A home-appliance brand needs a flat, round robot vacuum and mop for flats with hard floors and a few thin rugs. Its customers want dust and footmarks gone in one pass, also under beds and cupboards. They empty, refill and clean it by hand, without tools, and change the battery with a screwdriver. The robot works daily around furniture, stairs, hair and wet floors. It cleans in orderly lanes, in the dark too, and must not leave a puddle where it parks. The top should stay glossy after years of wiping.

It sells in the middle of the market, so cost matters, but not above reliability. A contract moulder of small appliances makes it. That maker has no two-shot moulding, and its line assembles by hand with power screwdrivers.

The brand's dock is already in production. It touches the robot from below with two contacts 70 mm apart, 49 mm behind the robot's front edge, and supplies 19 V at 0.6 A.

| Need | Target or limit |
|---|---|
| Yearly volume | 100,000 |
| Diameter, height | at most 330 mm, 85 mm |
| Mass, empty | at most 3.2 kg |
| Run time, middle suction | 2 h |
| Suction, sealed inlet | at least 3,000 Pa, three levels |
| Dust, water | at least 0.2 l, 0.25 l |
| Swept width, mopped width | at least 240 mm, 190 mm |
| Travel speed | at least 0.25 m/s |
| Door strips, fully loaded | 4 mm |
| Stairs | stops at drops of 50 mm or more |
| Safety | IEC 60335-2-2; battery to IEC 62133 |

**Design reasoning**

The height limit shapes everything. Under 85 mm I need a dust bin, a fan, a tank, a battery and two sprung wheels, and they can't be stacked. So I first share out the floor plan, then ask what each thing can do in its place.

**What fits under a bed**

A laser turret would be the easy way to drive in lanes, but it adds about 20 mm. On my 74 mm body that makes 94 mm, and the body can't shrink by 9 because the fan fills it from floor to deck. I steer by gyroscope, wheel encoders, bumper and infrared instead, which also work in the dark.

A driven roller in the inlet would clean rugs better. Its chamber needs some 45 mm of length ahead of the bin, and growing to the full 330 mm gives only 31. It also winds up hair. I choose two side brushes that sweep to a plain mouth of 60 by 14 mm, with a V-shaped rubber lip behind it.

From the front come caster, battery, inlet and bin, fan, and tank with mop. The bin lifts out under a lid and the tank slides out to the rear, so dust and water never share a seal. The bin's inside is about 68 x 118 x 42 mm = 0.34 l; filter, inlet chimney and guides leave about 0.23 l. The tank holds about 0.3 l.

**Wheels beside a bin**

A motor in line with each wheel would be simplest. Between wheel and bin bay I have 19 mm, and 34 at the largest diameter, but the motor alone is 30.8 long and its gears need another 12. So the motor lies ahead of the wheel, along the pivot of a swinging gear case. Three spur stages, 12:48, 12:44 and 12:42, give 51.3:1 and fill the 50.7 mm from pivot to axle. At 5,000 rpm the 60 mm tyre runs at 0.3 m/s.

Rated torque is 2.5 mN m x 51.3 x 0.73 = 0.09 N m a wheel, or 3 N of push. Dragging the mop takes about 2 N in all. At the driver's limit I have 0.4 N m. If the two wheels carried the whole loaded robot, 3.2 kg or 16 N each, a 4 mm strip would ask for 16 x 0.03 x sin 30° = 0.24 N m. The last gear then has margin too: at 0.4 N m its teeth see 27 N, about 30 MPa with a form factor of 0.3, where acetal yields at some 60; rated torque gives 7, under its fatigue limit of some 20.

The case swings 24 degrees, so the wheel drops 21 mm. A tension spring pulls with about 10 N at 26.5 mm, which is 5 N at the tyre. That is less than the empty robot lays on a wheel, so on a flat floor the arms rest on their upper stops and the body keeps its height. Near full drop each arm trips a microswitch that stops all motors.

**Air**

Floor and deck leave 54 mm. The upright scroll is 53 mm tall, which sets the impeller at 42 mm. At 35,000 rpm its rim runs at 77 m/s, and density times speed squared is 7.1 kPa; about half of that should remain as sealed suction. At rated torque I expect some 7 l/s, or 8 m/s in the mouth. Air passes a rubber flap, the bin, mesh, foam and a pleated filter, then the fan, and leaves through 410 mm² of slots in the right flank, well above the floor so that it doesn't scatter dust. Impeller and motor cup are PBT-GF30 for stiffness and heat. Rubber rings carry the fan.

**Water that stays in the tank**

A gravity drip would be cheapest, but it also runs while the robot is parked. I use a small pump, with a check valve that opens at 3 kPa. A full tank stands about 42 mm above the drip holes, only 0.4 kPa. A slit valve closes the tank when it is pulled out. The mop plate floats on two springs that press with 2.6 N together, whatever the tank holds. Its ramp starts at 4.9 mm and two skids ahead of it hang to 4.6, so a 4 mm strip runs under the skids and lifts the plate by its 2.4 mm of float; after that the robot's tail rises with it.

**Power and senses**

Four 18650 cells give 14.4 V x 2.6 Ah = 37 Wh. At an estimated 16 W on middle suction that is 2.3 h. A charger on the main board takes the dock's 19 V and holds 0.6 A. Each brush motor drives through 42.6:1 to 150 rpm, with its current limited; how hot a jammed motor gets must still be tested. The bumper moves 4 mm and cuts two light beams at about half travel. Three infrared sensors look down, one ahead of the caster and one outside each wheel. Emitter and receiver lean 24 degrees so that their axes cross on the floor, and a lower floor returns little.

**Making 100,000 a year**

Nearly every shape is injection moulded. Shells, hoods and tank are PC-ABS, the clear bin is PC, the wheels' gear cases PA6-GF30, the gears, bumper paddles and caster acetal. Most walls lean 0.6 degrees, and most edges where steel shuts on steel lean 3. Without two-shot tools, the tyres are pressed separately and glued to keyed hubs, and the inlet's TPE lip is clamped by its guide. The charging contacts are stamped and nickel plated, the axles cold headed, the foam seals die-cut. Motors, pump, cells, switches, bushes and filter media are bought. Most of the top is 2 mm toughened glass on moulded trays, since a glossy plastic lid would scratch; the panel round the button stays plastic.

Apart from the caster, which comes from below, assembly goes mostly downwards into the chassis: cliff sensors, gear arms, hoods, springs, brush drives, fan, duct, pump, main board. Leads run in forks beside the bin bay, with slack at the pivots. The leads to bumper and master switch have loops that let the top stand 90 mm above the chassis while they are plugged in. Six screws from below close the body, and then the bumper's lower strip, battery, inlet guide and brushes go on from below. Brushes, caster roller, mop plate, bin and tank come off by hand; two screws free the battery door.

**Check against the brief**

- Size: met, 299 mm across (limit 330) and 74.2 mm high at the button (limit 85). The soft bristles reach 16 mm past the round outline at the front corners, but not past its full width.
- Mass: not shown; 2.7 kg is a budget under the limit of 3.2, and the pieces must be weighed.
- Run time: to be tested; 2.3 h by calculation at middle suction, if the estimate of 16 W holds; above 18.7 W the middle fan speed must drop. At full suction the robot draws 2.8 A and lasts about 55 minutes.
- Suction: to be tested; I expect about 3.5 kPa at the highest of three fan speeds.
- Dust and water: met, 0.23 l (least 0.2) and about 0.3 l (least 0.25).
- Widths: met, 267 mm swept (least 240) and about 216 mm mopped (least 190).
- Speed: met, 0.3 m/s (least 0.25).
- Dust and footmarks in one pass: not shown; must be tested, in lanes under 216 mm apart.
- Door strips: to be tested. The wheels have the torque, but the 18 mm caster roller, with about 5 N on it, needs some 7.5 N of push, close to what the tyres can grip. If they slip, the roller must grow.
- Stairs: to be tested on dark floors. Nothing looks down at the rear, so in reverse the need isn't met, and some 3 kg could fall on someone below. Before release it needs a cliff sensor behind each wheel. Its controller is also to let it back up only over floor it has crossed since it was last lifted, which isn't in the model yet and is to be tested beside a stair with a full tank. Set on the dock by hand, it has crossed none, and may back out by 0.3 m. With its own length of 0.3 m, its tail then stands at most 0.6 m from the dock, so the manual must keep the dock at least 1 m from any stair.
- Parking without a puddle: to be tested over a night; the check valve opens at about seven times the full tank's pressure.
- Dock: met, with pads 70 mm apart and 49 mm behind the front.
- Lanes in the dark: to be tested; a gyroscope drifts, and without a turret the robot has no map of the walls. If it strays, it needs an optical floor sensor.
- Glossy top: met on the glass, to be tested on the plastic button panel, which needs a hard coat if it dulls.
- Hand emptying, battery change: met, without tools and with two screws.
- Hair, wet floors, daily use: not shown; tangling, splashes and the motors' life must be tested.
- Safety standards: to be tested.
- Volume: suited to the processes; line time and cost must be worked out before release.

Three more weak spots stay open. The brushes end 16 mm short of the body's full width on each side, so a strip along walls depends on the air until they reach further out. Without a roller, rugs get only a light clean, and the cloth wets them; the brand must say whether that will do. And the exhaust leaves its slots at about 17 m/s, which will be heard unless the grille grows.

design.py (build123d, millimetres) builds the pieces and their assembly, and ends with product, the parts list, where each made piece names the folder of its shop programs. Its other words: bodies: what moves as one, the first standing still; joins: how the copies of a body hold; joints: a tree, each at 0 in the pose drawn; after: joints that move first; stops: copies that meet at the end of a range; couples: gears, screws, belts and cables; followers: pushed along until they touch; rolls: how it runs on the floor; springs: their two ends; cables: drawn only; order: each copy with the way it comes from, and how far; show: about six seconds of the product at work; along: threaded on before the wire is fixed; limbs: a latch, tab or flap that bends as part of its piece; yearly: how many are made in a year; spec: the ratings, loads, sizes and flows of such a product; drives: what moves each axis; tools: tool points with their payload. Part 1 of 5:

FILE: design.py
"""Round robot vacuum and mop with a roller-less inlet. It drives toward -x; its left flank is -y."""

import functools
import math

from build123d import *


# ---- Moulding and screws
WALL, THIN, RIB = 2.5, 2.2, 1.6
DRAFT, SHUT_OFF = 0.6, 3  # on walls, and on edges along which the mould's halves shut
CORNER, SMALL_CORNER, ROOT = 1, 0.8, 0.6  # radii of inside corners: between walls, between thin walls, at the roots of ribs and bosses
BOSS, PILOT, CLEAR = 5.6, 2.0, 2.9  # for 2.6 thread-forming screws
SMALL_BOSS, SMALL_PILOT, SMALL_CLEAR = 4.6, 1.7, 2.4  # for 2.2
BIG_BOSS, BIG_PILOT, BIG_CLEAR = 6.0, 2.3, 3.3  # for 2.9
SUNK_HEAD, SMALL_SUNK_HEAD = 5.0, 4.2  # 90 degree heads of the countersunk 2.6 and 2.2 screws
SIDES = (-1, 1)  # left, right
HOLLOW, RIDGE = -1, 1

# ---- Body
BELLY, SKIRT, SEAM, DECK, RIM = 8, 16, 25, 67, 73
FLOOR, CEILING = BELLY + WALL, DECK - WALL
R_SEAM, R_RIM = 149, 146.5
R_FLAT, R_FLAT_REAR, R_SKIRT, R_FLANGE, R_CHANNEL = 120, 122, 143, 141, 143
FLANGE_Z, SKIRT_ROUND = 19, 2
CHASSIS_PARTING = FLANGE_Z + WALL
BUMPER_END, BODY_START, CHANNEL_START = 2, 11, -4
RIM_LAND, R_BEVEL, BEVEL_Z, R_GROOVE, R_DECK = 1.5, 139.5, 69.5, 137, 135.5
TOWERS = [(-108.5, 53), (0, 133), (73, 119)]
TOWER_D, TOWER_BORE, TOWER_TOP, TOWER_SOCKET, TOWER_ROOT = 10, 6.4, 44, 2.5, 0.5  # the top shell's bosses enter sockets in the towers
LAP_W, LAP_H, LAP_PLAY = 1, 1.5, 0.15  # tongue and rebate at the seam
VENT_X, VENT_Z, VENT_DEPTH = (39.5, 64.5), (35, 46), 0.6
VENT_ROWS, VENT_PITCH, VENT_RISE, VENT_HOLE = (7, 8, 7), 2.9, 3.2, 1.9  # lets the fan motor's cooling air in
GRILLE_Z, GRILLE_SLOTS, GRILLE_PITCH, GRILLE_SLOT = 27.6, 8, 4.4, 3  # exhaust of 410 mm2 in the right flank
SWITCH, SWITCH_BODY, SWITCH_BEZEL, SWITCH_PANEL = (58, 52, 62.8), (19, 12.7), (21, 15), 2.1  # KCD1 master switch under the lid

# ---- Glossy top
R_TOP, TOP, GLASS_T, TRAY_T = 132.5, 73.5, 2, 1.8  # toughened glass on moulded trays, with an elastic glue
GLASS_Z, TRAY_Z = TOP - GLASS_T, TOP - GLASS_T - TRAY_T
TOP_SEAM, SEAM_GAP = -74, 1.0
GLUE_T, GLUE_INSET, GLUE_W, GLUE_BACK = 0.5, 2.5, 10, -38  # the lid's glue lies in a sunk bed round its rim and over the hinge feet
LID_GATE_Y, LID_GATE_W = 50, 12
TONGUE_HALF, TONGUE_TOP, TONGUE_COLLAR, BUTTON_X, BUTTON_D = 26.5, 74, 31, -83, 23.5
BUTTON_TOP, BUTTON_SEAT, BUTTON_FLANGE, BUTTON_TRAVEL, BUTTON_STEM = 74.2, 70.6, 1.4, 1, (4, 2.4)
BUTTON_GUARD = BUTTON_SEAT - BUTTON_FLANGE - BUTTON_TRAVEL
LAMP_X, LAMP_D = -109, 3
HINGE_X, HINGE_Y, HINGE_PIN, HINGE_THICK, HINGE_REACH = -88, 80, 4, 12, 10.5  # gooseneck hinges that bear the moment which tips the robot
NECK_IN, NECK_OUT, SPOKE, FOOT_END, LID_OPEN = 15.6, 20.6, 5, 34, 105
MAGNET_X, MAGNET_D, MAGNET_H = 119, 8, 3  # lid catch
SLEEVE, SLEEVE_D = (-103, 64), 7  # the bumper's tabs ride on these
WING_SCREWS = [SLEEVE, (-78, 50), (-80, 97)]
WING_SEAT, WING_SPIGOT, WING_SKIN = 63, 64.7, 1  # the longest 6.5 screw (7.3) ends 1.2 under the glass, in a blind hole
TONGUE_SCREWS = [(-120, -14), (-120, 14), (-63, 0)]
SPIGOT_Z = DECK - 0.6  # the panel's bosses are located in the deck

# ---- Bumper
BUMPER_WALL, BUMP, BAND_TOP, BAND_PROUD, BUMPER_LIP = 3.2, 4, 34, 0.7, DECK + 0.3
BUMP_STOP_TOP, BUMP_RELIEF, BUMP_SWAY = 29, 1, 1.2  # two ribs stop it behind the band, clear of the front cliff board; its ends have room to sway
WINDOW_Z, WINDOW_END, WINDOW_THICK, WINDOW_LEDGE = (40, 60), -6, 2, 2
STRIP_SCREW_R, STRIP_SCREW_ANGLES, R_STRIP = 142.6, (-68, -28, 28, 68), 135.5
EYE_BOARD_R, EYE_BOARD_SPAN, EYE_BOARD_Z = (132, 143.5), 55, 47  # obstacle sensors
EYE_SCREW_R, EYE_SCREW_ANGLES, EYE_ANGLES = 139.5, (-47, 0, 47), (-39, -19, 19, 39)
CARRIER_Z, CARRIER_TOP, CARRIER_SCREW = 30, 32, (-122, 18.5)  # paddles and gates
PADDLE_PIVOT, PADDLE_NOSE, PADDLE_Z, PADDLE_HALF, NOSE_D = (-131, 12), (-132.25, 52), 35.2, 3, 6
PADDLE_SPRING_Y, PADDLE_SPRING_X, PEG_D, PADDLE_T = 27, (-130, -116), 3.4, 2.6
PADDLE_OUT, PADDLE_STOP_ARM, PADDLE_STOP_D, NOSE_LEAD = 1, 19, 2.6, 0.6  # without the bumper a paddle rests 1 degree further out, on a post
GATE, GATE_SCREW, GATE_H, FLAG_GAP = (-119, 42), 11, 6.5, 1.4  # the flag cuts the beam after half of the bumper's travel

# ---- Underside
CASTER_X, CASTER_WELL, CASTER_ROOF, CASTER_STEM, CASTER_TOP = -105, 42, 25, 7, 48
ROLLER_D, ROLLER_W, TRAIL, FORK_DISC = 18, 12.4, 8, 11  # the trail and the long stem let the floor turn the fork
ROLLER_PIN, ROLLER_THROAT, FORK_ARM = (3, 18), 2.5, (7.4, 2)  # the pin clicks into two split arms
PAD_AT, PAD_L, PAD_W, PAD_T, PAD_FACE, PAD_SEAT = (-101, 35), 22, 17, 0.4, 7.6, 19.5
PAD_FLANGE, PAD_SCREW, PAD_BEND = 7.4, 15.5, 0.6
NOSE_PANEL_X, NOSE_PANEL_HALF, NOSE_PANEL_DEPTH, PAD_FRAME = -84, 62, 0.7, 2.5  # sunk panel round caster and pads
CELL_X, CELL_HALF, CELL_ROOF = (-79.5, -41.5), 35.5, 48.5  # bay for four 18650 cells
SHAFT_X, SHAFT_Y, SHAFT_W, SHAFT_Z = -61.5, -43, 15.6, (28, 38)  # open shaft beside the pack for its plug and lead: top of its wall and of its slot
DOOR_X, DOOR_HALF, DOOR_EAR, DOOR_T, DOOR_SCREW = (-82, -39), 48, (-30, 37.5), 2, (-77, 43.5)
MOUTH_X, MOUTH_HALF, RISER_TOP, RISER_WALL = (-35, -21), 30, 15, 3
GUIDE_FRONT, GUIDE_BACK = [(-21, 31), (-42, 52.5)], [(-9, 36), (-34.5, 61.5)]
GUIDE_TIP, GUIDE_Z, GUIDE_SCREW_Z, LIP_Z, LIP_T, LIP_FOOT = (-46, 59), 5, 5.3, 1.5, 1, 3
GUIDE_GATE, GATE_WELL, GATE_WELL_DEPTH = (-13.5, 16), 4.5, 0.7  # a well in the belly takes the vestige of the guide's gate
DOOR_GATE_Y, DOOR_GATE_ROOM = 24, 0.5  # a notch in the door's recess takes that of the door's
GUIDE_SCREWS = [(-14.5, 0), (-14.5, -33), (-14.5, 33), (-36.5, -56.3), (-36.5, 56.3)]
GUARD_X, GUARD_Y, GUARD_Z, GUARD_SCREW = (-62, -19), (63, 117), 6.2, (-25, 68)
GUARD_TAB, GUARD_TAB_ROOT, GUARD_TAB_Z = (-61, 66.5), (-51.5, 66.5), (9.4, 11)  # the front screw sits in the brush recess, above the bristles
UNDER_BOSS_TOP = 16
SKID, SKID_Y = [(46, BELLY), (60, 4.6), (63, 4.6), (65, BELLY)], 45  # two skids lift the robot over a sill and hand it on to the mop's ramp
FLOOR_RIBS = [  # from, to, top
    ((35.5, 103), (39.5, 103), 28), ((23.5, 122), (39.5, 122), 29), ((39.5, 103), (39.5, 136), 28), ((23.5, 122), (23.5, 140), 24), ((73, 119), (78, 108), 40), ((0, 133), (0, 125.5), 29), ((0, 133), (-6.5, 133), 22.5),
    ((-80.5, 8), (-82.5, 8), 27), ((-108.5, 53), (-108.5, 76), 20), ((-108.5, 53), (-120, 53), 24), ((-62, 50), (-62, 82), 16), ((-62, 55), (-40.5, 55), 16), ((-77, 43.5), (-71, 44.5), 17.5),
]
CLIFFS = [(-22, -133.5, 0), (-22, 133.5, 0), (-134.8, 0, 90)]  # x, y, turn
CLIFF_CUP, CLIFF_BOARD, CLIFF_Z, CLIFF_SEAT, CLIFF_FLANGE, CLIFF_WALL = (28, 9.4), (30, 12), 11, 23, 1.4, 1.8
CLIFF_TOE, CLIFF_RANGE, CLIFF_SHELF, CLIFF_BORE = 24, 22.2, 2.8, 3.15  # both axes lean in and cross on the floor, 22.2 from the seats
CLIFF_WINDOW, CLIFF_WINDOW_X, CLIFF_WINDOW_T, CLIFF_FACE = (9.8, 6.6), 6.5, 1, CLIFF_Z + 0.3 - CLIFF_SEAT
DIODE_D, DIODE_L, DIODE_FLANGE, DIODE_BEND, DIODE_PITCH = 3, 4.3, (3.8, 0.8), 2.3, 2.54  # T-1 package
CLIFF_LEGS_X = (CLIFF_RANGE + DIODE_BEND) * math.sin(math.radians(CLIFF_TOE))

# ---- Wheel modules, with z outward from the gear arm's inner face
WHEEL_X, WHEEL_D, WHEEL_W, HUB_D, TREAD_BLOCKS, TREAD_DEPTH, TYRE_KEYS = 2, 60, 20, 48, 24, 1.5, 6
AXLE_Z = WHEEL_D / 2
PINION_TEETH, SHIFT, BACKLASH, GEAR_WEB = 12, 0.2, 0.1, 1.6
WHEEL_STAGES = [(0.5, 48), (0.6, 44), (0.7, 42)]  # module, teeth of the wheel: 51.3 to 1
WHEEL_SHAFTS = [(sum(m * (PINION_TEETH + z) / 2 for m, z in WHEEL_STAGES[:k]), 0) for k in range(4)]
ARM = WHEEL_SHAFTS[3][0]
PIVOT_X, ARM_Y, ARM_DROP = WHEEL_X - ARM, 106.5, 24
ARM_ENDS, ARM_FLOOR, ARM_SPLIT, ARM_ROOF, ARM_OUT = (14.9, 18.2), 1.8, 13.2, 14.2, 16
ARM_EARS, EAR_D, COVER_EAR_D = [(10, 17.4), (36, 18.6), (23, -17.4)], 5, 7.4
WHEEL_LAYERS, GEAR_PLAY = [(2.2, 5.2), (5.7, 9.2), (9.6, 13.8)], 0.2
WHEEL_THRUST, BRUSH_THRUST = 4.8, 4.2  # bosses that the compound gears run against
GATE_TRACK, GATE_TRACK_DEPTH = 1.7, 0.5  # the vestige of a gear's gate circles its boss; where the case is near, the track is sunk
PIN_D, PIN_GRIP, PIN_RUN, WHEEL_PIN, WHEEL_PIN_Z = 2, 1.98, 2.2, 16, (-1.8, -0.2)
PINION_L, SHAFT_D, SHAFT_FLAT, MOTOR_NOSE, MOTOR_HOLES = 3.4, 2, 0.7, 6.2, 17
CAN_D, CAN_L, ENCODER_GAP, ENCODER_D, TERMINAL_R = 24.4, 30.8, 1, 24, 9.2  # 370-size motor: 2 mm shaft, two M3 holes 17 apart
JOURNAL_D, STUB_D, JOURNAL_PLAY = 27.4, 8, 0.3
AXLE_D, AXLE_HEAD, AXLE_HEAD_L, AXLE_HEX, AXLE_HEX_L = 6, 9, 2.5, 5, 6.1
AXLE_THREAD, AXLE_DRILL = 7, 8.5
BUSH_D, BUSH_L, BUSH_FLANGE, AXLE_BOSS = 9, 4, 11, -11
AXLE_SHOULDER, WHEEL_FACE = AXLE_BOSS - 1 - GEAR_PLAY, -1
FINGER_W, FINGER_TOP, SPRING_LEVER, EYE_W, EYE_L, EYE_T = 3, 30.5, 26.5, 4.4, 5, 1.8
WELL_X, WELL_Y, WELL_STEP, WHEEL_GAP_X = (-64, 34), (83.5, 124), (22, 107), (-34, -47)
HOOD_TOP, HOOD_WALL, HOOD_SCREWS = 63.5, 2, [(-20, 77), (29, 114), (-70.5, 108)]
HOOD_DOWELS, DOWEL_D = [(-28.5, 77.5), (-69.5, 116.5)], 2.6  # they line up the halves of the arm's bearings
SPRING_Y, SPRING_Z = ARM_Y + ARM_SPLIT - EYE_T / 2, AXLE_Z + SPRING_LEVER
SPRING_X = (PIVOT_X + FINGER_W / 2 + EYE_L, WELL_STEP[0] - EYE_L)
STOP_X = PIVOT_X + FINGER_W / 2 * math.cos(math.radians(ARM_DROP)) + FINGER_TOP * math.sin(math.radians(ARM_DROP))
DROP_SWITCH, DROP_BODY, DROP_HOLES, DROP_HOLE_X = (STOP_X + 0.3, 99.8, 55), (6.5, 12.8, 5.8), 6.5, 5  # D2F pattern
LEVER_PIVOT, LEVER_L, LEVER_REST, LEVER_SWING = (-0.9, -5.6), 15, 15, 18.3  # the arm presses the lever's tip to 5.3 from the holes; it trips at 6.8

# ---- Side brushes
BRUSH, BRUSH_R, TUFTS = (-81, 87.5), 46, 56
RECESS_Z, RECESS_R, RECESS_RING = 17, (21, 29), (12.5, 14)
BRUSH_STAGES = [(0.5, 40), (0.5, 40), (0.5, 46)]  # 42.6 to 1
BRUSH_WAYS = (215, 270, 298)  # from shaft to shaft, spindle first
BRUSH_LOBES, CASE_WALL = (13.3, 12.8, 12.8, 14.3), 1.7
CASE_Z, CASE_FLOOR, CASE_SPLIT, CASE_TOP, CASE_EAR = 21.8, 23.4, 32.6, 34.8, 30.5
CASE_EARS = [(-14.5, 11), (14, -13.2), (10, -43)]
BRUSH_LAYERS, BRUSH_PINION_L, BRUSH_PIN, BRUSH_PIN_Z = [(29.8, 32.3), (27, 29.5), (23.7, 26.7)], 3, 12, 21.6
SPINDLE_D, SPINDLE_HEX, SPINDLE_Z = 8, 6, (7, 9.4, 15.5)  # tip, catch, shoulder
BRISTLE_Z, BRISTLE_R = (9, 11), (13, 19)
BRUSH_CAN_D, BRUSH_CAN_L = 32, 19.5  # RF-500TB

# ---- Bin, fan and water
BAY_X, BAY_HALF = (-39, 38.3), 64.5
BIN_X, BIN_HALF, BIN_Z, BIN_WALL, CHIMNEY_TOP = (-38.2, 34.5), 61.3, (17, 61), 2.3, 36
BIN_FLOOR, BIN_LID_Z = BIN_Z[0] + BIN_WALL, 62
BIN_TOP = BIN_LID_Z + BIN_WALL
FOAM_T, LID_SEAL_T = 3, 1.5  # foam seals, squeezed by a quarter to a third
TAB_W, TAB_Y, TAB_END, BARB_W, BARB_Z, BARB_OUT = 18, (61.5, 63.1), 45, 10, (48, 51.5), 62.4  # the lid's two latches
FLAP_PEGS, FLAP_T = [(-16.5, y) for y in (-22, 0, 22)], 0.5
HANDLE_Z, HANDLE_HALF, HANDLE_REACH, HANDLE_BAR = 66.9, 59.6, 28, 5
FILTER_X, FILTER_HALF, FILTER_H, FILTER_WALL = 15.5, 55, 40, 1.5
TRAY_DEPTH, PLEATS_Z, CARTRIDGE_WALL = 12.8, 4.8, 1.4
SEAL_CORNER = 0.5  # the bin's corner is tighter where the filter's seal reaches into it
FAN_Z, FAN_X, EYE_D, IMPELLER_D, BLADES, BLADE_W = 39, 42.3, 24, 42, 9, 6
# The scroll reaches back round the motor's cup: 140 mm2 after three quarters of a turn, and 425 at the outlet, into which the last quarter blows.
# At its rated torque the fan moves about 7 l/s, 8 m/s in the mouth.
TONGUE_R, VOLUTE_R, VOLUTE_WALL, VOLUTE_DEPTH, MOTOR_SEAT, BACK_T, OUTLET = 22.3, (23.5, 26.6), 1.5, 17.6, 13.5, 1.8, 32
VOLUTE_EARS, FAN_LEAD_ANGLE = [(-20.4, 19.2), (19.6, 17.5), (-21.3, -19.5)], 25
COOLING_D, COOLING_R, COOLING_ANGLES = 4, 7.3, (60, 120, 240, 300)  # the impeller's back draws air through the motor
SHROUD_PEGS, SHROUD_PEG_AT = 3, (15.75, -30.3)  # count; radius and angle, on a blade
SHROUD_Z, HUB_NOSE, FAN_HOLES, FAN_SHAFT = (2.3, 3.5), 6.9, 16, 3
RING_BORE, RING_GROOVE, RING_D, RING_LIP, RING_GAP = 27, 31, 35, 1.6, 2.6
RING_X, CLAMP_SCREW = (BAY_X[1] + THIN / 2, 65), 21.5
DUCT_X, DUCT_TOP, DUCT_RISE, DUCT_SCREWS, DUCT_EAR = (41.2, 64), (42, 64.2), (85, 112), [(68.5, 58), (68.5, 98)], 18
DUCT_SILL = SKIRT + WALL + 0.3
PUMP, PUMP_D, PUMP_L, PUMP_PORTS, BARB_L, PUMP_TAGS = (54, -70, 23), 17, 38, 4, 6, 4.5
CRADLE_Y, CRADLE_SCREW, CRADLE_T, SPACER_D, SPACER_L = -91, 13.8, 2, 4, 3.5
TUBE_D, TUBE_BORE, VALVE, VALVE_L, COUPLING_NOSE = 4, 2, (-48, 15.5), 6, 11  # the nose passes the slit by 2.2
CHECK_VALVE, CHECK_D, CHECK_L, CHECK_BARB = (PUMP[0] - PUMP_PORTS, -54, PUMP[2]), 7, 8, 5  # it keeps the tank from draining through the idle pump
DRIP_X, DRIP_HALF, DRIP_TOP, DRIP_HOLES, DRIP_INLET = 72.3, 37, 15, (-32, 32), -26

# ---- Tank and mop
TANK_X, TANK_HALF, TANK_LOW_HALF, TANK_WALL = 82, 116, 90.5, 3
TANK_Z = (25.2, 27.7, 55)  # shoulder, weld, top
BULKHEAD_X, BULKHEAD_HALF, BULKHEAD_TOP = (77, 79.5), 111, 56
LATCH_X, LATCH_HALF, LATCH_Z, LATCH_FLOOR, LATCH_SCREW = (99, 108, 149), 13, (50.5, 52.5), 38.5, (103.5, 7)
LATCH_CRANK, LATCH_LEDGE, LATCH_CHEEK, LATCH_CATCH, LATCH_TOP = (127, 134), (42, 44), 2.2, 143.6, 57.3  # the barbs swing 0.4 rearward and have 0.7 of room
FILLER, FILLER_D, FILLER_Z = (106, 56), 14, 52
MOP_X, MOP_R, MOP_CORNER, MOP_RIM, CLOTH_X, CLOTH_T = 66, 140, 10, 3.5, 74.5, 2
MOP_HEEL, MOP_FIELD, MOP_NOSE, MOP_TOP = 1.2, 4, 4.9, 5.5
MOP_DROP, MOP_LIFT = 1.5, 2.4  # the plate floats under the tank
MOP_GUIDE, MOP_GUIDE_D, MOP_GUIDE_TOP, MOP_SOCKET_TOP = (102, 56), 11.6, 13.5, 20
CLIP_X, CLIP_W, CLIP_Y, CLIP_TOP = 95, 14, (88.6, 90.2), 22.6  # two clips hang it on the tank's barbs
HOOK_W, HOOK_Z, HOOK_OUT, HOOK_WALL = 8, (15.5, 19), 89.6, 88.2
TAPES, TAPE, HOOK_T, LOOP_T = [(85.2, -64), (85.2, 0), (85.2, 64), (120, 0)], (20, 56), 0.9, 0.7  # sunk in the plate, three along the leading edge

# ---- Main board
BOARD_X, BOARD_HALF, BOARD_Z, BOARD_T, SMALL_BOARD_T = (-118, -46), 44, 55, 1.6, 1.2
BOARD_SCREWS = [(-110, 17), (-50, 40.5)]
BEEPER, SOUND_HOLE, SOUND_RING = (-102, -24), 2.5, 4.2  # seven holes in the deck above it, under the top panels
KEY_SIDE, KEY_BODY, KEY_H, KEY_D, KEY_TRAVEL = 6, 3.5, 5, 3.5, 1  # 6 x 6 x 5 tactile switch with a soft actuator
KEY_GAP = 0.3  # the button's flange meets the guard ring 0.35 after the key makes and 0.3 before it bottoms
SOCKETS = {  # side-entry sockets: mouth on the board's edge, and the way it faces
    "left wheel": (-62.3, -44, 270), "left cliff": (-75.3, -44, 270), "battery": (-87.8, -44, 270), "pump": (-99.8, -44, 270), "left brush": (-112, -44, 270),
    "right wheel": (-62.3, 44, 90), "right cliff": (-75.3, 44, 90), "switch": (-86.6, 44, 90), "fan": (-100.5, 44, 90), "right brush": (-112, 44, 90),
    "left gate": (-118, -25, 180), "right gate": (-118, 25, 180), "front cliff": (-118, -8.3, 180), "bumper": (-118, 4.9, 180), "charge": (-118, 33.3, 180),
}
PLUG_DEPTH, EYE_SOCKET_ANGLE, CLIFF_LEAD, CLIFF_PITCH, ENCODER_LEAD = 2, 12, 4.6, 2.2, -8
PACK, PACK_Z, PACK_SOCKET, PACK_SOCKET_Z = (37, 69, 37.2), FLOOR + 0.5, (14.9, 5.8), (14, 21)  # JST XH 5
LEAD_FORKS, LEAD_Y, LEAD_Z = (-3, 14), 72.5, 36  # forks that hold the long leads beside the bin bay

# ---- Springs: wire, outside diameter, active coils, free length, fitted length
WHEEL_SPRING = (0.8, 6.7, 39, 42, SPRING_X[1] - SPRING_X[0])  # close wound, with 2.5 N of initial tension; the empty robot keeps the arms on their upper stops
PADDLE_SPRING = (0.45, 5, 9, 20, PADDLE_SPRING_X[1] - PADDLE_SPRING_X[0])
BUTTON_SPRING = (0.45, 8, 3, 9, BUTTON_TOP - 2 - DECK)
MOP_SPRING = (0.5, 8, 9, 25, MOP_SOCKET_TOP - MOP_FIELD)  # the two press the cloth down with 2.6 N, whatever is in the tank


# ---------------------------------------------------------------- Places
def polar(r, angle, at=(0, 0)):
    return (at[0] + r * math.cos(math.radians(angle)), at[1] + r * math.sin(math.radians(angle)))


def ahead(r, angles):
    """Points on a circle, by their angle from the direction of travel."""
    return [polar(r, 180 - a) for a in angles]


def paired(*spots):
    """Each spot on the left side, then each on the right."""
    return [(x, s * y) for s in SIDES for x, y in spots]


def flank(z):
    """Radius of the side wall at height z."""
    return R_SEAM + (R_RIM - R_SEAM) * (z - SEAM) / (RIM - SEAM)


def lean(height, draft=DRAFT):
    return abs(height) * math.tan(math.radians(draft))


def brush_shafts():
    """Motor, two compound gears and spindle of the right drive, about the spindle."""
    shafts = [(0, 0)]
    for (module, teeth), way in zip(BRUSH_STAGES[::-1], BRUSH_WAYS):
        shafts.insert(0, polar(module * (PINION_TEETH + teeth) / 2, way, shafts[0]))
    return shafts


def mesh_angles(shafts, stages):
    """How far each shaft of a train is turned so that its teeth lie in the gaps of the one before."""
    angles = [0]
    for a, b, (_, teeth) in zip(shafts, shafts[1:], stages):
        line = math.degrees(math.atan2(b[1] - a[1], b[0] - a[0]))
        angles.append(line + 180 + 180 / teeth - (angles[-1] - line) * PINION_TEETH / teeth)
    return angles


BRUSH_SHAFTS = brush_shafts()
BRUSH_MOTOR_TURN = BRUSH_WAYS[2] - 270
BRUSH_MOTOR_SCREWS = [polar(s * MOTOR_HOLES / 2, BRUSH_MOTOR_TURN, BRUSH_SHAFTS[0]) for s in SIDES]
CASE_SCREWS = [(BRUSH[0] + x, BRUSH[1] + y) for x, y in CASE_EARS]
PAD_SCREWS = [(PAD_AT[0] + s * PAD_SCREW, PAD_AT[1]) for s in SIDES]
CLAMP_SCREWS = [(RING_X[1], s * CLAMP_SCREW) for s in SIDES]
CRADLE_SCREWS = [(PUMP[0] + s * CRADLE_SCREW, CRADLE_Y) for s in SIDES]
PADDLE_FACE = PADDLE_PIVOT[0] - PADDLE_SPRING_X[0] + PADDLE_T
PADDLE_STOP = polar(PADDLE_FACE + PADDLE_STOP_D / 2 + lean(PADDLE_HALF), 180 + PADDLE_OUT, polar(PADDLE_STOP_ARM, 90 + PADDLE_OUT, PADDLE_PIVOT))


# ---------------------------------------------------------------- Sketches
def rect(x0, x1, y0, y1, r=0):
    with BuildSketch() as sketch:
        with Locations(((x0 + x1) / 2, (y0 + y1) / 2)):
            RectangleRounded(abs(x1 - x0), abs(y1 - y0), r) if r else Rectangle(abs(x1 - x0), abs(y1 - y0))
    return sketch.face()


def oblong(length, width, r=0, at=(0, 0)):
    return rect(at[0] - length / 2, at[0] + length / 2, at[1] - width / 2, at[1] + width / 2, r)


def disc(d, at=(0, 0)):
    with BuildSketch() as sketch:
        with Locations(at):
            Circle(d / 2)
    return sketch.face()


def hexagon(across_flats, turn=0):
    with BuildSketch() as sketch:
        RegularPolygon(across_flats / 2, 6, major_radius=False, rotation=turn)
    return sketch.face()


def polygon(points, r=0):
    with BuildSketch() as sketch:
        Polygon(*points, align=None)
        if r:
            fillet(sketch.vertices(), r)
    return sketch.face()


def slot(a, b, width):
    with BuildSketch() as sketch:
        SlotCenterPoint(((a[0] + b[0]) / 2, (a[1] + b[1]) / 2), b, width)
    return sketch.face()


def merged(faces, less=(), within=None, r=0):
    """Faces joined, less others, kept within one more, with all corners rounded to r."""
    with BuildSketch() as sketch:
        for face in faces:
            add(face)
        for face in less:
            add(face, mode=Mode.SUBTRACT)
        if within:
            add(within, mode=Mode.INTERSECT)
        if r:
            fillet([v for v in sketch.vertices() if len([e for e in sketch.edges() if v in e.vertices() and not e.is_closed]) == 2], r)
    return sketch.face()


def gear_outline(module, teeth):
    """Involute teeth of 20 degrees, one on +x. Pinions are shifted out, and wheels in and thinned by the backlash."""
    shift, thinning = (SHIFT, 0) if teeth == PINION_TEETH else (-SHIFT, BACKLASH)
    pressure, pitch = math.radians(20), module * teeth / 2
    base, tip, root = pitch * math.cos(pressure), pitch + module * (1 + shift), pitch - module * (1.25 - shift)
    start = max(base, root)

    def half(r):
        roll = math.acos(min(base / r, 1))
        at_pitch = (math.pi / 2 + 2 * shift * math.tan(pressure)) / teeth - thinning / (2 * pitch)
        return math.degrees(at_pitch + math.tan(pressure) - pressure - math.tan(roll) + roll)

    edges = []
    for k in range(teeth):
        a, b = 360 * k / teeth, 360 * (k + 1) / teeth
        for s in SIDES:
            edges.append(Edge.make_three_point_arc(*(polar(r, a + s * half(r)) for r in (start, (start + tip) / 2, tip))))
            if start > root:
                edges.append(Edge.make_line(polar(root, a + s * half(start)), polar(start, a + s * half(start))))
        edges.append(Edge.make_line(polar(tip, a - half(tip)), polar(tip, a + half(tip))))
        edges.append(Edge.make_line(polar(root, a + half(start)), polar(root, b - half(start))))
    return Face(Wire(edges))


# ---------------------------------------------------------------- Features
def prism(face, z0, z1, draft=DRAFT):
    """The sketch at z0, extruded to z1 with its sides leaning in by the draft (out, if that is negative)."""
    solid = Solid.extrude(face.moved(Pos(0, 0, z0)), (0, 0, z1 - z0))
    if not draft:
        return solid
    walls = [f for f in solid.faces() if abs(f.normal_at().Z) < 0.5]
    return solid.draft(walls, Plane((0, 0, z0), z_dir=(0, 0, z1 - z0)), draft)


def revolved(profile, at=(0, 0)):
    """A closed profile of (radius, z) turned about an upright axis; a third number rounds that corner."""
    face = Face(Wire.make_polygon([(r, 0, z) for r, z, *_ in profile]))
    for r, z, rounding in (corner for corner in profile if len(corner) == 3):
        face = face.fillet_2d(rounding, [face.vertices().sort_by_distance((r, 0, z))[0]])
    return Solid.revolve(face, 360, Axis.Z).moved(Pos(*at))


def taper(d0, z0, d1, z1, at=(0, 0)):
    return revolved([(0, z0), (d0 / 2, z0), (d1 / 2, z1), (0, z1)], at)


def block(x0, x1, y0, y1, z0, z1):
    return prism(rect(x0, x1, y0, y1), z0, z1, 0)


def along_y(face, y0, y1, draft=0):
    """A sketch in (x, z) extruded from y0 to y1."""
    return prism(face, -y0, -y1, draft).moved(Rot(90, 0, 0))


def along_x(face, x0, x1, draft=0):
    """A sketch in (y, z) extruded from x0 to x1."""
    return prism(face, x0, x1, draft).moved(Plane.YZ.location)


def both_sides(solid):
    return [solid.mirror(Plane.XZ), solid]


def common(a, b):
    return a.intersect(b).solids()[0]


def cut(solids):
    add(solids, mode=Mode.SUBTRACT)


def trim(solid):
    add(solid, mode=Mode.INTERSECT)


def pad(face, z0, z1, draft=DRAFT):
    add(prism(face, z0, z1, draft))


def pocket(face, z0, z1, draft=DRAFT):
    cut(prism(face, z0, z1, draft))


def posts(spots, d, root, top):
    """Drafted posts, d across at their free end."""
    return [taper(d + 2 * lean(top - root), root, d, top, at) for at in spots]


def cores(spots, d, mouth, bottom, drafted=False):
    """Core pins, d across at the mouth."""
    return [taper(d, mouth, d - 2 * lean(bottom - mouth) * drafted, bottom, at) for at in spots]


def bosses(*sizes):
    add(posts(*sizes))


def holes(*sizes):
    cut(cores(*sizes))


def pilots(spots, d, mouth, bottom):
    """Drafted holes for thread-forming screws, d across at half depth."""
    holes(spots, d + lean(bottom - mouth), mouth, bottom, True)


def seats(spots, d, mouth, bottom, lead=0.3):
    """Straight holes with a lead-in."""
    way = math.copysign(lead, bottom - mouth)
    cut([revolved([(0, mouth), (d / 2 + lead, mouth), (d / 2, mouth + way), (d / 2, bottom), (0, bottom)], at) for at in spots])


def countersinks(spots, face, far):
    """For countersunk 2.6 screws that enter from below."""
    head, neck = SUNK_HEAD / 2, face + (SUNK_HEAD - CLEAR) / 2
    cut([revolved([(0, face - 1), (head, face - 1), (head, face), (CLEAR / 2, neck), (CLEAR / 2, far), (0, far)], at) for at in spots])


def corners(part, way, edges=None):
    """The edges, of the whole part or of those given, at which two faces meet in a sharp HOLLOW or RIDGE."""
    sides = {edge: [] for edge in edges or part.edges()}
    for face in part.faces():
        for edge in face.edges():
            if edge in sides:
                sides[edge].append((face.normal_at(edge @ 0.5), edge))
    pairs = (pair for pair in sides.values() if len(pair) == 2)
    sharp = [edge for (first, edge), (second, _) in pairs if way * first.cross(second).dot(edge % 0.5) > 0.5]
    return sorted(sharp, key=lambda edge: [round(v, 2) for v in edge @ 0.5])


def level(edges, z):
    return ShapeList(edge for edge in edges if all(abs((edge @ t).Z - z) < 0.01 for t in (0, 0.5, 1)))


def blunt(solid, z, r):
    """The solid with its edges at height z rounded."""
    return solid.fillet(r, level(solid.edges(), z))


def rounded(room, r, where=lambda at: True):
    """A room that is to be cut, with its edges rounded so that it leaves no sharp corners."""
    return room.fillet(r, [edge for edge in corners(room, RIDGE) + corners(room, HOLLOW) if where(edge @ 0.5)])


def blend(body, solids, r, where=lambda at: True):
    """Adds the solids and rounds the inside corners in which they meet the body."""
    add(solids)
    hollows = corners(body.part, HOLLOW, body.edges(Select.LAST))
    fillet([edge for edge in hollows if where(edge @ 0.5) and any(solid.distance_to(edge @ 0.5) < 0.001 for solid in solids)], r)


def mirrored(part):
    with BuildPart() as other:
        add(part.mirror(Plane.XZ))
    return other.part


# ---------------------------------------------------------------- Chassis
def rear_bowl(inset, top):
    """Belly, slope and lower band of the rear half, moved in by inset."""
    z, r = BELLY + inset, R_SEAM - inset
    corner = (r - 0.2, SKIRT + inset, max(SKIRT_ROUND - inset, 0.8))
    return revolved([(0, z), (R_FLAT_REAR - inset / 6, z), (R_SKIRT - inset / 6, SKIRT + inset), corner, (r + lean(top - CHASSIS_PARTING), top), (0, top)])


@functools.cache
def bowl(inset, top):
    """The chassis' underside, moved in by inset. The front rises more steeply, to a flange inside the bumper."""
    z, edge = BELLY + inset, R_FLANGE + 2 * inset
    slope = [(0, z), (R_FLAT - 0.4 * inset, z), (R_FLAT + FLANGE_Z - BELLY - 0.4 * inset, FLANGE_Z + inset)]
    with BuildPart() as body:
        add(rear_bowl(inset, top))
        trim(prism(rect(BODY_START + inset - lean(top - CHASSIS_PARTING), 160, -160, 160), top, 0))
        add(revolved([*slope, (edge, FLANGE_Z + inset), (edge, top), (0, top)]))
    return body.solid()


def well_outline(grow):
    """Plan of the right wheel well."""
    (x0, x1), (y0, y1), (xs, ys) = WELL_X, WELL_Y, WELL_STEP
    corners = [(x0 - grow, y0 - grow), (x1 + grow, y0 - grow), (x1 + grow, ys + grow), (xs + grow, ys + grow), (xs + grow, y1 + grow), (x0 - grow, y1 + grow)]
    return polygon(corners, 1 + grow * 1.5)


def bay_outline(grow):
    return rect(BAY_X[0] - grow, BAY_X[1] + grow, -BAY_HALF - grow, BAY_HALF + grow, 4 + grow)


def cell_outline(grow):
    return rect(CELL_X[0] - grow, CELL_X[1] + grow, -CELL_HALF - grow, CELL_HALF + grow, 2 + grow)


def door_outline(grow):
    (x0, x1), (xe, ye), half = DOOR_X, DOOR_EAR, DOOR_HALF + grow
    side = [(x0 - grow, half), (xe + grow, half), (xe + grow, ye - grow), (x1 + grow, ye - grow)]
    return polygon(side + [(x, -y) for x, y in side[::-1]], 1.5)


def mouth_outline(grow):
    return rect(MOUTH_X[0] - grow, MOUTH_X[1] + grow, -MOUTH_HALF - grow, MOUTH_HALF + grow, 3 + grow)


def cliff_outlines(grow):
    return [oblong(CLIFF_CUP[0] + 2 * grow, CLIFF_CUP[1] + 2 * grow, 1.5 + grow).moved(Location((x, y, 0), (0, 0, turn))) for x, y, turn in CLIFFS]


def ring_seat(x):
    return along_x(disc(RING_GROOVE, (0, FAN_Z)), x - 2, x + 2)


def journal_seats():
    """Round seats for the right gear arm's sleeve and stub."""
    return [along_y(disc(d + JOURNAL_PLAY, (PIVOT_X, AXLE_Z)), y - 3, y + 3) for d, y in ((JOURNAL_D, WELL_Y[0] - 1), (STUB_D, WELL_Y[1]))]


def tank_opening():
    """The cut-out for the tank's lower part; it widens both ways from the parting."""
    plan = rect(BULKHEAD_X[1], 170, -TANK_LOW_HALF - 0.5, TANK_LOW_HALF + 0.5, 3)
    return [prism(plan, CHASSIS_PARTING, z, -DRAFT) for z in (0, DECK)]


def shaft_outline(grow):
    return rect(SHAFT_X - SHAFT_W / 2 - grow, SHAFT_X + SHAFT_W / 2 + grow, SHAFT_Y - grow, 2 - CELL_HALF, 1.5 + grow)


def lead_shaft():
    """The battery's plug goes in before the pack is pushed home, and its lead rises straight back into the body."""
    foot, (wall, slot_top) = BELLY + DOOR_T, SHAFT_Z
    return prism(shaft_outline(0), foot, wall).fuse(prism(shaft_outline(-lean(wall - foot)), wall, slot_top, SHUT_OFF)).clean().solid()


def lap_outline(play):
    """The tongue on the chassis' right rim."""
    inner = R_SEAM - WALL + lean(SEAM - CHASSIS_PARTING)
    return merged([disc(2 * (inner + LAP_W + play))], [disc(2 * (inner - 4 * play))], rect(BODY_START + 4 - play, BULKHEAD_X[0] + play, 0, 160))


def rib(a, b, root, top, thick=RIB):
    return prism(slot(a, b, thick), root, top)


def battery_box():
    """On the plinth that the door's recess makes; its roof props the main board."""
    root = BELLY + 1
    with BuildPart() as box:
        pad(door_outline(WALL), root, BELLY + DOOR_T + WALL, 1)
        blend(box, [prism(cell_outline(WALL), root, CELL_ROOF + WALL)], CORNER)
    return box.solid()


def chassis_walls():
    """Walls, ribs and towers that stand inside the bowl, each set with the radius at its root."""
    root = BELLY + 1
    walls = [
        # Bin bay, wheel wells, bulkhead, sides of the tank's bay, caster well, fan cradle, front towers, ribs under the bin, webs
        ([prism(merged([bay_outline(THIN)], [bay_outline(0)]), root, FAN_Z)], CORNER),
        (both_sides(prism(well_outline(THIN + 0.2), root, AXLE_Z)), CORNER),
        ([prism(rect(BULKHEAD_X[0] - 0.5, BULKHEAD_X[1] + 0.5, -BULKHEAD_HALF, BULKHEAD_HALF), root, BULKHEAD_TOP)], CORNER),
        (both_sides(prism(rect(BULKHEAD_X[0] + 1, 125, TANK_LOW_HALF - 3, TANK_LOW_HALF + 3.2), root, SEAM)), SMALL_CORNER),
        (posts([(CASTER_X, 0)], CASTER_WELL + 2 * WALL - 0.4, root, CASTER_ROOF + WALL), SMALL_CORNER),
        (posts([(CASTER_X, 0)], CASTER_STEM + 2 * WALL, CASTER_ROOF, CASTER_TOP), CORNER),
        ([prism(oblong(RING_GAP, 2 * CLAMP_SCREW, at=(RING_X[1], 0)), root, FAN_Z), *posts(CLAMP_SCREWS, BOSS, root, FAN_Z)], SMALL_CORNER),
        (posts(paired(TOWERS[0]), TOWER_D, root, TOWER_TOP + TOWER_SOCKET), CORNER),
        ([rib((x, -BAY_HALF - 1), (x, BAY_HALF + 1), root, BIN_Z[0]) for x in (-5, 11, 27)], ROOT),
        ([web for x in (HOOD_SCREWS[0][0], -3, 14, 30) for web in both_sides(rib((x, BAY_HALF + 1.5), (x, WELL_Y[0] - 1), root, AXLE_Z - 2, 2))], ROOT),
    ]
    return [([common(solid, bowl(WALL / 2, DECK)) for solid in solids], r) for solids, r in walls]


def chassis_ribs():
    """The lesser ribs, blocks and posts inside the bowl."""
    root, roof = BELLY + 1, CELL_ROOF + WALL
    with BuildPart() as ribs:
        # Riser and guides for the bin
        pad(mouth_outline(RISER_WALL), root, RISER_TOP)
        guides = [oblong(200, RIB, at=at) for at in paired((0, 45))] + [oblong(RIB, 200, at=(x, 0)) for x in (-28, 20)]
        add([prism(face, root, FAN_Z - 1) for guide in guides for face in (guide & merged([bay_outline(1)], [bin_outline(-0.35)])).faces()])
        # Battery box with the shaft for its lead, and props for the main board
        add([battery_box(), prism(shaft_outline(THIN), root, SHAFT_Z[0])] + [rib((CELL_X[0] + 2, y), (CELL_X[0] + 10, y), roof - 1, BOARD_Z) for y in (-34, -6, 6, 34)])
        # Cliff sensor blocks
        add([prism(face, root, CLIFF_SEAT) for face in cliff_outlines(CLIFF_WALL + 0.1)]
            + both_sides(prism(oblong(26, 3, at=(CLIFFS[1][0], WELL_Y[1] + 3)), root, CLIFF_SEAT - 1)))
        # Forks for the leads, on the webs
        add([tine for x in LEAD_FORKS for s in SIDES for tine in both_sides(rib((x, LEAD_Y + s * 2.8), (x, LEAD_Y + s * 4), AXLE_Z - 3, LEAD_Z + 5, 1.6))])
        # Dowels for the wheel hoods, on webs
        for (x, y), wall in zip(HOOD_DOWELS, ((HOOD_DOWELS[0][0], WELL_Y[0]), (WELL_X[0], HOOD_DOWELS[1][1]))):
            pin = revolved([(0, AXLE_Z - 1), (DOWEL_D / 2, AXLE_Z - 1), (DOWEL_D / 2, AXLE_Z + WALL), (DOWEL_D / 2 - 0.5, AXLE_Z + WALL + 1), (0, AXLE_Z + WALL + 1)], (x, y))
            add(both_sides(rib((x, y), wall, root, AXLE_Z, DOWEL_D + 1.1)) + both_sides(pin))
        # Tongue that locates the drip bar for welding
        pad(merged([drip_outline(-1.9)], [drip_outline(-2.6)]), root, FLOOR + 0.8, 0)
        # Floor ribs and gussets
        add([web for a, b, top in FLOOR_RIBS for web in both_sides(rib(a, b, root, top, 2))])
        # Screw posts
        add(posts(paired(*TOWERS[1:]), TOWER_D, root, TOWER_TOP + TOWER_SOCKET) + posts(paired(BOARD_SCREWS[0]), BOSS, CASTER_ROOF + 1, BOARD_Z) + [post for spots, d, top in (
            (paired(BOARD_SCREWS[1]), BOSS + 0.4, BOARD_Z),
            (paired(*HOOD_SCREWS), BOSS, AXLE_Z),
            (paired(*CASE_SCREWS), BOSS, CASE_EAR),
            (paired(CARRIER_SCREW), BOSS, CARRIER_Z),
            (paired(*PAD_SCREWS), SMALL_BOSS, PAD_SEAT),
            (paired(DOOR_SCREW), BOSS, UNDER_BOSS_TOP + 2),
            (GUIDE_SCREWS + paired(GUARD_SCREW), BOSS, UNDER_BOSS_TOP),
            (CRADLE_SCREWS, BOSS, PUMP[2] - CRADLE_T),
            (DUCT_SCREWS, BOSS, DUCT_EAR),
        ) for post in posts(spots, d, root, top)])
        trim(bowl(WALL / 2, DECK))
    return ribs.part


def bumper_stop():
    """A rib beside the front cliff sensor, backed by the paddle carrier's post."""
    root, y = BELLY + 1, CARRIER_SCREW[1]
    reach = flank(BUMP_STOP_TOP) - BUMPER_WALL - WALL / 2 + lean(BUMP_STOP_TOP - root)
    return common(rib((BUMP - math.sqrt(reach**2 - y**2), y), CARRIER_SCREW, root, BUMP_STOP_TOP, WALL), bowl(WALL / 2, DECK))


def wheel_gap():
    """Opening in the floor for the right wheel and its arm."""
    (_, x1), (y0, y1), (xs, ys) = WELL_X, WELL_Y, WELL_STEP
    return polygon([(WHEEL_GAP_X[0], y0 + 0.5), (x1 - 0.5, y0 + 0.5), (x1 - 0.5, ys - 0.5), (xs - 0.5, ys - 0.5), (xs - 0.5, y1 - 0.5),
                    (WHEEL_GAP_X[1], y1 - 0.5), (WHEEL_GAP_X[1], ARM_Y - 1.5), (WHEEL_GAP_X[0], ARM_Y - 1.5)], 1)


def guard_tab(grow):
    return slot(GUARD_TAB_ROOT, GUARD_TAB, 6.6 + 2 * grow)


def drip_outline(grow):
    return oblong(7 + 2 * grow, 2 * (DRIP_HALF + grow), 3 + grow, (DRIP_X, 0))


def coupling_hole():
    return along_x(disc(TUBE_D + 1, VALVE), BULKHEAD_X[0] - 1, R_SEAM)

@functools.cache
def make_chassis():
    top = CHASSIS_PARTING
    behind = lambda r, x: merged([disc(2 * r)], within=rect(x, 160, -160, 160))
    with BuildPart() as chassis:
        # Bowl, with pods under the wheel wells and cliff sensors
        add(bowl(0, top))
        add(both_sides(prism(well_outline(THIN + 0.1), top - 1, BELLY)) + [prism(face, top, CLIFF_Z) for face in cliff_outlines(CLIFF_WALL + 0.2)]
            + both_sides(prism(oblong(26, 3, at=(CLIFFS[1][0], WELL_Y[1] + 3)), top - 1, CLIFF_Z + 1))
            + both_sides(prism(merged([disc(2 * R_CHANNEL)], within=rect(CHANNEL_START, BODY_START + 1, R_GROOVE, 160)), FLANGE_Z, top, 0)))
        cut(bowl(WALL, top + 1))
        # Rim of the rear half, stepped in to the channels beside the bumper's ends
        pad(merged([behind(R_SEAM, BODY_START), behind(R_CHANNEL, CHANNEL_START)], [behind(R_SEAM - WALL, BODY_START + WALL), disc(2 * (R_CHANNEL - WALL))]), top, SEAM)
        add(both_sides(prism(lap_outline(0), SEAM, SEAM + LAP_H, 0)))
        # Sunk panel with a frame round each charging pad, and the skids
        pocket(rect(-R_FLANGE, NOSE_PANEL_X, -NOSE_PANEL_HALF, NOSE_PANEL_HALF, 3), BELLY, BELLY + NOSE_PANEL_DEPTH, 60)
        add([prism(oblong(PAD_L + 2 * PAD_FRAME, PAD_W + 2 * PAD_FRAME, 2, at), BELLY + 1, BELLY, 0) for at in paired(PAD_AT)])
        add(both_sides(common(along_y(polygon(SKID), 0, 100), prism(oblong(200, WALL, at=(0, SKID_Y)), BELLY, 0, 1))))
        for solids, r in chassis_walls():
            blend(chassis, solids, r, lambda at: math.hypot(at.X, at.Y) < R_FLANGE - 2 and abs(at.Z - top) > 0.01)
        add(chassis_ribs())
        blend(chassis, both_sides(bumper_stop()), ROOT, lambda at: math.hypot(at.X, at.Y) < R_FLANGE - 2 and at.Z < BUMP_STOP_TOP - 1)
        # Wheel wells with the lower halves of the arm bearings
        cut([side for room in (blunt(prism(well_outline(0), FLOOR, AXLE_Z + 1, -DRAFT), FLOOR, SMALL_CORNER), prism(wheel_gap(), BELLY - 1, FLOOR + 1, 0), *journal_seats()) for side in both_sides(room)])
        # Brush recesses, with seats for the guards' tabs
        mound = taper(2 * (RECESS_R[1] + WALL), BELLY + 1, 2 * RECESS_R[0] + WALL, RECESS_Z + WALL, BRUSH)
        add(both_sides(common(mound, bowl(WALL / 2, DECK).fuse(prism(well_outline(1), BELLY + 1, SEAM, 0)))))
        cut(both_sides(blunt(taper(2 * RECESS_R[1], BELLY, 2 * RECESS_R[0], RECESS_Z, BRUSH), RECESS_Z, CORNER)) + cores(paired(BRUSH), SPINDLE_D + 4.4, RECESS_Z - 1, top))
        cut(both_sides(prism(merged([disc(2 * RECESS_RING[1], BRUSH)], [disc(2 * RECESS_RING[0], BRUSH)]), RECESS_Z, RECESS_Z + 0.5, 0)))
        add(both_sides(prism(guard_tab(1.8), GUARD_TAB_Z[0], GUARD_TAB_Z[1] + THIN)) + posts(paired(GUARD_TAB), BOSS, GUARD_TAB_Z[1], GUARD_TAB_Z[1] + 8.5))
        cut(both_sides(prism(guard_tab(0.2), BELLY, GUARD_TAB_Z[1], 0)))
        # Caster well, battery bay with its lead's way, and inlet
        cut([blunt(*cores([(CASTER_X, 0)], CASTER_WELL, BELLY, CASTER_ROOF, True), CASTER_ROOF, CORNER)] + cores([(CASTER_X, 0)], CASTER_STEM + 0.25, CASTER_ROOF, CASTER_TOP, True)
            + [blunt(prism(cell_outline(0.3), BELLY, CELL_ROOF), CELL_ROOF, CORNER), prism(door_outline(0), BELLY, BELLY + DOOR_T, 0), prism(mouth_outline(0), RISER_TOP, BELLY, -DRAFT), lead_shaft()])
        # Room for the vestiges of the guide's and the door's gates
        cut([taper(GATE_WELL + 1, BELLY, GATE_WELL, BELLY + GATE_WELL_DEPTH, GUIDE_GATE), prism(oblong(2 * DOOR_GATE_ROOM, GATE_WELL + 1, at=(DOOR_X[0], DOOR_GATE_Y)), BELLY, BELLY + DOOR_T, 0)])
        # Openings for charging pads, cliff sensors, tank, fan and water
        cut([prism(oblong(PAD_L + 0.4, PAD_W + 0.4, at=at), BELLY, FLOOR + 1, 0) for at in paired(PAD_AT)] + [prism(face, CLIFF_SEAT, CLIFF_Z) for face in cliff_outlines(0)]
            + tank_opening() + [ring_seat(x) for x in RING_X] + [coupling_hole()] + cores([(DRIP_X, y) for y in DRIP_HOLES], 1.2, BELLY, FLOOR))
        # Notches for the bumper strip's posts, hollow towers, screw holes
        cut([prism(slot((x, y), (x + BUMP, y), 9.4), FLANGE_Z - 1, top + 1, 0) for x, y in ahead(STRIP_SCREW_R, STRIP_SCREW_ANGLES)]
            + cores(paired(*TOWERS), TOWER_BORE + 0.6, BELLY, TOWER_TOP - WALL, True) + cores(paired(*TOWERS), BIG_CLEAR, TOWER_TOP, TOWER_TOP - WALL)
            + cores(paired(BOARD_SCREWS[1]), 4, BELLY, BOARD_Z - 12, True))
        seats(paired(*TOWERS), BIG_BOSS + 0.3, TOWER_TOP + TOWER_SOCKET, TOWER_TOP, 0.8)
        cut([core for spots, d, mouth, depth in (
            (paired(*BOARD_SCREWS), PILOT, BOARD_Z, 10),
            (paired(*HOOD_SCREWS), PILOT, AXLE_Z, 8),
            (paired(*CASE_SCREWS), PILOT, CASE_EAR, 9),
            (paired(CARRIER_SCREW), PILOT, CARRIER_Z, 10),
            (paired(*PAD_SCREWS), SMALL_PILOT, PAD_SEAT, 6.8),
            (CLAMP_SCREWS, PILOT, FAN_Z, 10),
            (CRADLE_SCREWS, PILOT, PUMP[2] - CRADLE_T, 9.5),
            (DUCT_SCREWS, PILOT, DUCT_EAR, 7.5),
            (paired(DOOR_SCREW), PILOT, BELLY + DOOR_T, -6.7),
            (GUIDE_SCREWS + paired(GUARD_SCREW), PILOT, BELLY, -6.8),
            (paired(GUARD_TAB), PILOT, GUARD_TAB_Z[1], -7),
        ) for core in cores(spots, d + lean(depth), mouth, mouth - depth, True)])
    return chassis.part


def make_battery_door():
    with BuildPart() as door:
        pad(door_outline(-0.25), BELLY, BELLY + DOOR_T, 0)
        add([prism(oblong(32, RIB, at=(sum(CELL_X) / 2, y)), BELLY + 1, FLOOR + 0.5, 0) for y in (-24, -8, 8, 24)])
        countersinks(paired(DOOR_SCREW), BELLY, FLOOR)
    return door.part


def vee(front, back):
    """A band across the robot, from the right half of its two edges."""
    right = front + back[::-1]
    return polygon(right + [(x, -y) for x, y in right[::-1]])


def guide_edge(back):
    """The V's front edge, moved to the rear."""
    (x0, y0), (x1, y1) = GUIDE_FRONT
    return [(x0 + back, y0 + 0.4 * back), (x1 + 0.7 * back, y1 + 0.7 * back)]


def lip_seat():
    return prism(vee(guide_edge(-1), guide_edge(LIP_FOOT + 0.2)), BELLY, BELLY - LIP_T + 0.15, 0)


def make_inlet_guide():
    with BuildPart() as guide:
        pad(vee(guide_edge(LIP_T + 0.1) + [(GUIDE_TIP[0] + 1.5, GUIDE_TIP[1] - 2), (GUIDE_TIP[0] + 5, GUIDE_BACK[1][1])], GUIDE_BACK), BELLY, GUIDE_Z, 8)
        cut(lip_seat())
        countersinks(GUIDE_SCREWS, GUIDE_SCREW_Z, BELLY)
    return guide.part


def make_inlet_lip():
    with BuildPart() as lip:
        pad(vee(guide_edge(0), guide_edge(LIP_FOOT)), BELLY, BELLY - LIP_T, 0)
        pad(vee(guide_edge(0), guide_edge(LIP_T)), BELLY - LIP_T, LIP_Z, 0.6)
    return lip.part


def bristle_room():
    """Under the right guard's tab."""
    return block(GUARD_TAB[0] - 5, GUARD_TAB_ROOT[0] - 1, GUARD_TAB[1] - 5, GUARD_TAB[1] + 4, GUARD_Z - 1, GUARD_TAB_Z[0])


def make_right_brush_guard():
    (x0, x1), (y0, y1) = GUARD_X, GUARD_Y
    wheel, arm = (x - 0.5 for x in WHEEL_GAP_X)
    plate = polygon([(x0, y0), (x1, y0), (x1, WELL_Y[0]), (wheel, WELL_Y[0]), (wheel, ARM_Y - 2), (arm, ARM_Y - 2), (arm, y1), (x0, y1)], 1)
    with BuildPart() as guard:
        pad(plate, BELLY, GUARD_Z, 0)
        cut(revolved([(0, BELLY), (RECESS_R[1] + 3.5, BELLY), (RECESS_R[1] + 3.5, BELLY - 1), (RECESS_R[1] + 6.5, GUARD_Z), (0, GUARD_Z)], BRUSH))
        pad(guard_tab(0), BELLY, GUARD_TAB_Z[1])
        cut(bristle_room())
        countersinks([GUARD_SCREW], GUARD_Z, BELLY)
        countersinks([GUARD_TAB], *GUARD_TAB_Z)
    return guard.part


def make_left_brush_guard():
    return mirrored(make_right_brush_guard())


def make_charging_pad():
    """A hat section; z = 0 is the contact face."""
    half, rise = PAD_L / 2, PAD_SEAT - PAD_FACE
    right = [(half, 0), (half, rise), (half + PAD_FLANGE, rise), (half + PAD_FLANGE, rise + PAD_T), (half - PAD_T, rise + PAD_T), (half - PAD_T, PAD_T)]
    with BuildPart() as contact:
        with BuildSketch(Plane.XZ) as section:
            Polygon(*right, *[(-x, z) for x, z in right[::-1]], align=None)
            for corners, r in (((right[0], right[4]), PAD_BEND + PAD_T), ((right[1], right[5]), PAD_BEND)):
                fillet([v for v in section.vertices() if any(math.dist((abs(v.X), v.Y), c) < 0.01 for c in corners)], r)
        extrude(amount=PAD_W / 2, both=True)
        holes([(s * PAD_SCREW, 0) for s in SIDES], SMALL_CLEAR, rise + 1, rise - 1)
    return contact.part


def cliff_eye():
    """The receiver's seat in the cup, with z along its axis, away from the floor; the emitter's is its mirror image."""
    return Pos(0, 0, -CLIFF_SEAT) * Rot(0, CLIFF_TOE, 0) * Pos(0, 0, CLIFF_RANGE)


def left_and_right(solid):
    return [solid.mirror(Plane.YZ), solid]


def make_cliff_cup():
    """Opaque holder; z = 0 is the flange's underside. Emitter and receiver have a toed-in bore, a chamber and a window each,
    and the wall between them runs from the board down past the windows."""
    (length, width), (pane_l, pane_w), half = CLIFF_CUP, CLIFF_WINDOW, CLIFF_BORE / 2
    on_axis = lambda z0, z1, r=30: block(-r, r, -r, r, z0, z1).moved(cliff_eye())
    with BuildPart() as cup:
        pad(oblong(length - 0.2, width - 0.2, 1.4), 0, CLIFF_FACE)
        pad(oblong(*CLIFF_BOARD, 3), 0, CLIFF_FLANGE, 0)
        cut(left_and_right(common(prism(rect(2, length / 2 - 1.4, 1.4 - width / 2, width / 2 - 1.4, 0.8), CLIFF_FLANGE, CLIFF_FACE), on_axis(0, 30))))
        cut(left_and_right(common(prism(oblong(pane_l - 1, pane_w - 1, 0.8, (CLIFF_WINDOW_X, 0)), CLIFF_FACE, CLIFF_FLANGE), on_axis(-30, -CLIFF_SHELF))))
        cut(left_and_right(on_axis(-CLIFF_SHELF, 0, half)))
        cut(left_and_right(prism(oblong(pane_l + 0.2, pane_w + 0.2, 1.1, (CLIFF_WINDOW_X, 0)), CLIFF_FACE, CLIFF_FACE + CLIFF_WINDOW_T + 0.2, 0)))
        pilots([(0, 0)], SMALL_PILOT, CLIFF_FLANGE, -5.5)
    return cup.part


def make_cliff_window():
    """Cut from sheet that passes infrared only."""
    with BuildPart() as window:
        pad(oblong(*CLIFF_WINDOW, 1), 0, CLIFF_WINDOW_T, 0)
    return window.part


def roller_keyhole():
    """In (x, z): the pin's eye, a throat with its lead-in below, and a slit above that lets the arm's halves part."""
    z, throat = ROLLER_D / 2, ROLLER_THROAT / 2
    mouth = [(throat, z), (throat, z - 1.3), (throat + 1, z - 4)]
    way_in = polygon([(TRAIL + x, h) for x, h in mouth] + [(TRAIL - x, h) for x, h in mouth[::-1]])
    return merged([disc(ROLLER_PIN[0], (TRAIL, z)), way_in, slot((TRAIL, z), (TRAIL, ROLLER_D - 1.5), 1.3)])


def make_caster_fork():
    """About the swivel axis. Nothing of it hangs outside the roller's outline, and roller and pin pull out by hand for cleaning."""
    (arm_w, arm_t), room = FORK_ARM, ROLLER_PIN[1] + 1.4
    edge, roof, shoulder, top = CASTER_WELL / 2 - 1, ROLLER_D + 1.5, CASTER_STEM + 2, CASTER_TOP + 0.3
    gap = merged([rect(-shoulder / 2 - 0.5, edge, -room / 2, room / 2)], within=disc(2 * edge - 4), r=1)
    box = rect(-shoulder / 2 - 2.5, edge + 3, -room / 2 - 2, room / 2 + 2, 3)
    with BuildPart() as fork:
        add(revolved([(0, FORK_DISC), (edge, FORK_DISC), (edge - 0.2, FORK_DISC + 6), (edge - 1.7, FORK_DISC + 6), (edge - 1.9, FORK_DISC + 2, 0.8), (0, FORK_DISC + 2)]))
        pocket(rect(TRAIL + 2, 30, -25, 25), FORK_DISC + 2, FORK_DISC + 7, -2)
        blend(fork, [prism(box, FORK_DISC, roof + THIN)], SMALL_CORNER, lambda at: at.Z > FORK_DISC + 1.5)
        add(taper(2 * edge, FORK_DISC, 2 * (edge - 0.4), FORK_DISC + 12), mode=Mode.INTERSECT)
        blend(fork, posts([(0, 0)], shoulder, roof + 1, CASTER_ROOF - 0.05), ROOT)
        bosses([(0, 0)], CASTER_STEM - 2 * lean(top - CASTER_ROOF), CASTER_ROOF - 1, top)
        cut(blunt(prism(gap, FORK_DISC, roof), roof, SMALL_CORNER))
        holes([(0, 0)], 3.4, roof, CASTER_TOP - 10, True)
        pilots([(0, 0)], PILOT, top, CASTER_TOP - 8.3)
        # Split arms for the pin, and a guard at each of its ends
        add(both_sides(prism(oblong(arm_w, arm_t, at=(TRAIL, (ROLLER_W + arm_t) / 2 + 0.25)), roof, ROLLER_D / 2 - 3.2)))
        cut(along_y(roller_keyhole(), -ROLLER_PIN[1] / 2, ROLLER_PIN[1] / 2))
        add(both_sides(prism(oblong(arm_w, arm_t, at=(TRAIL, (room + arm_t) / 2)), FORK_DISC, ROLLER_D / 2 - 2)))
    return fork.part
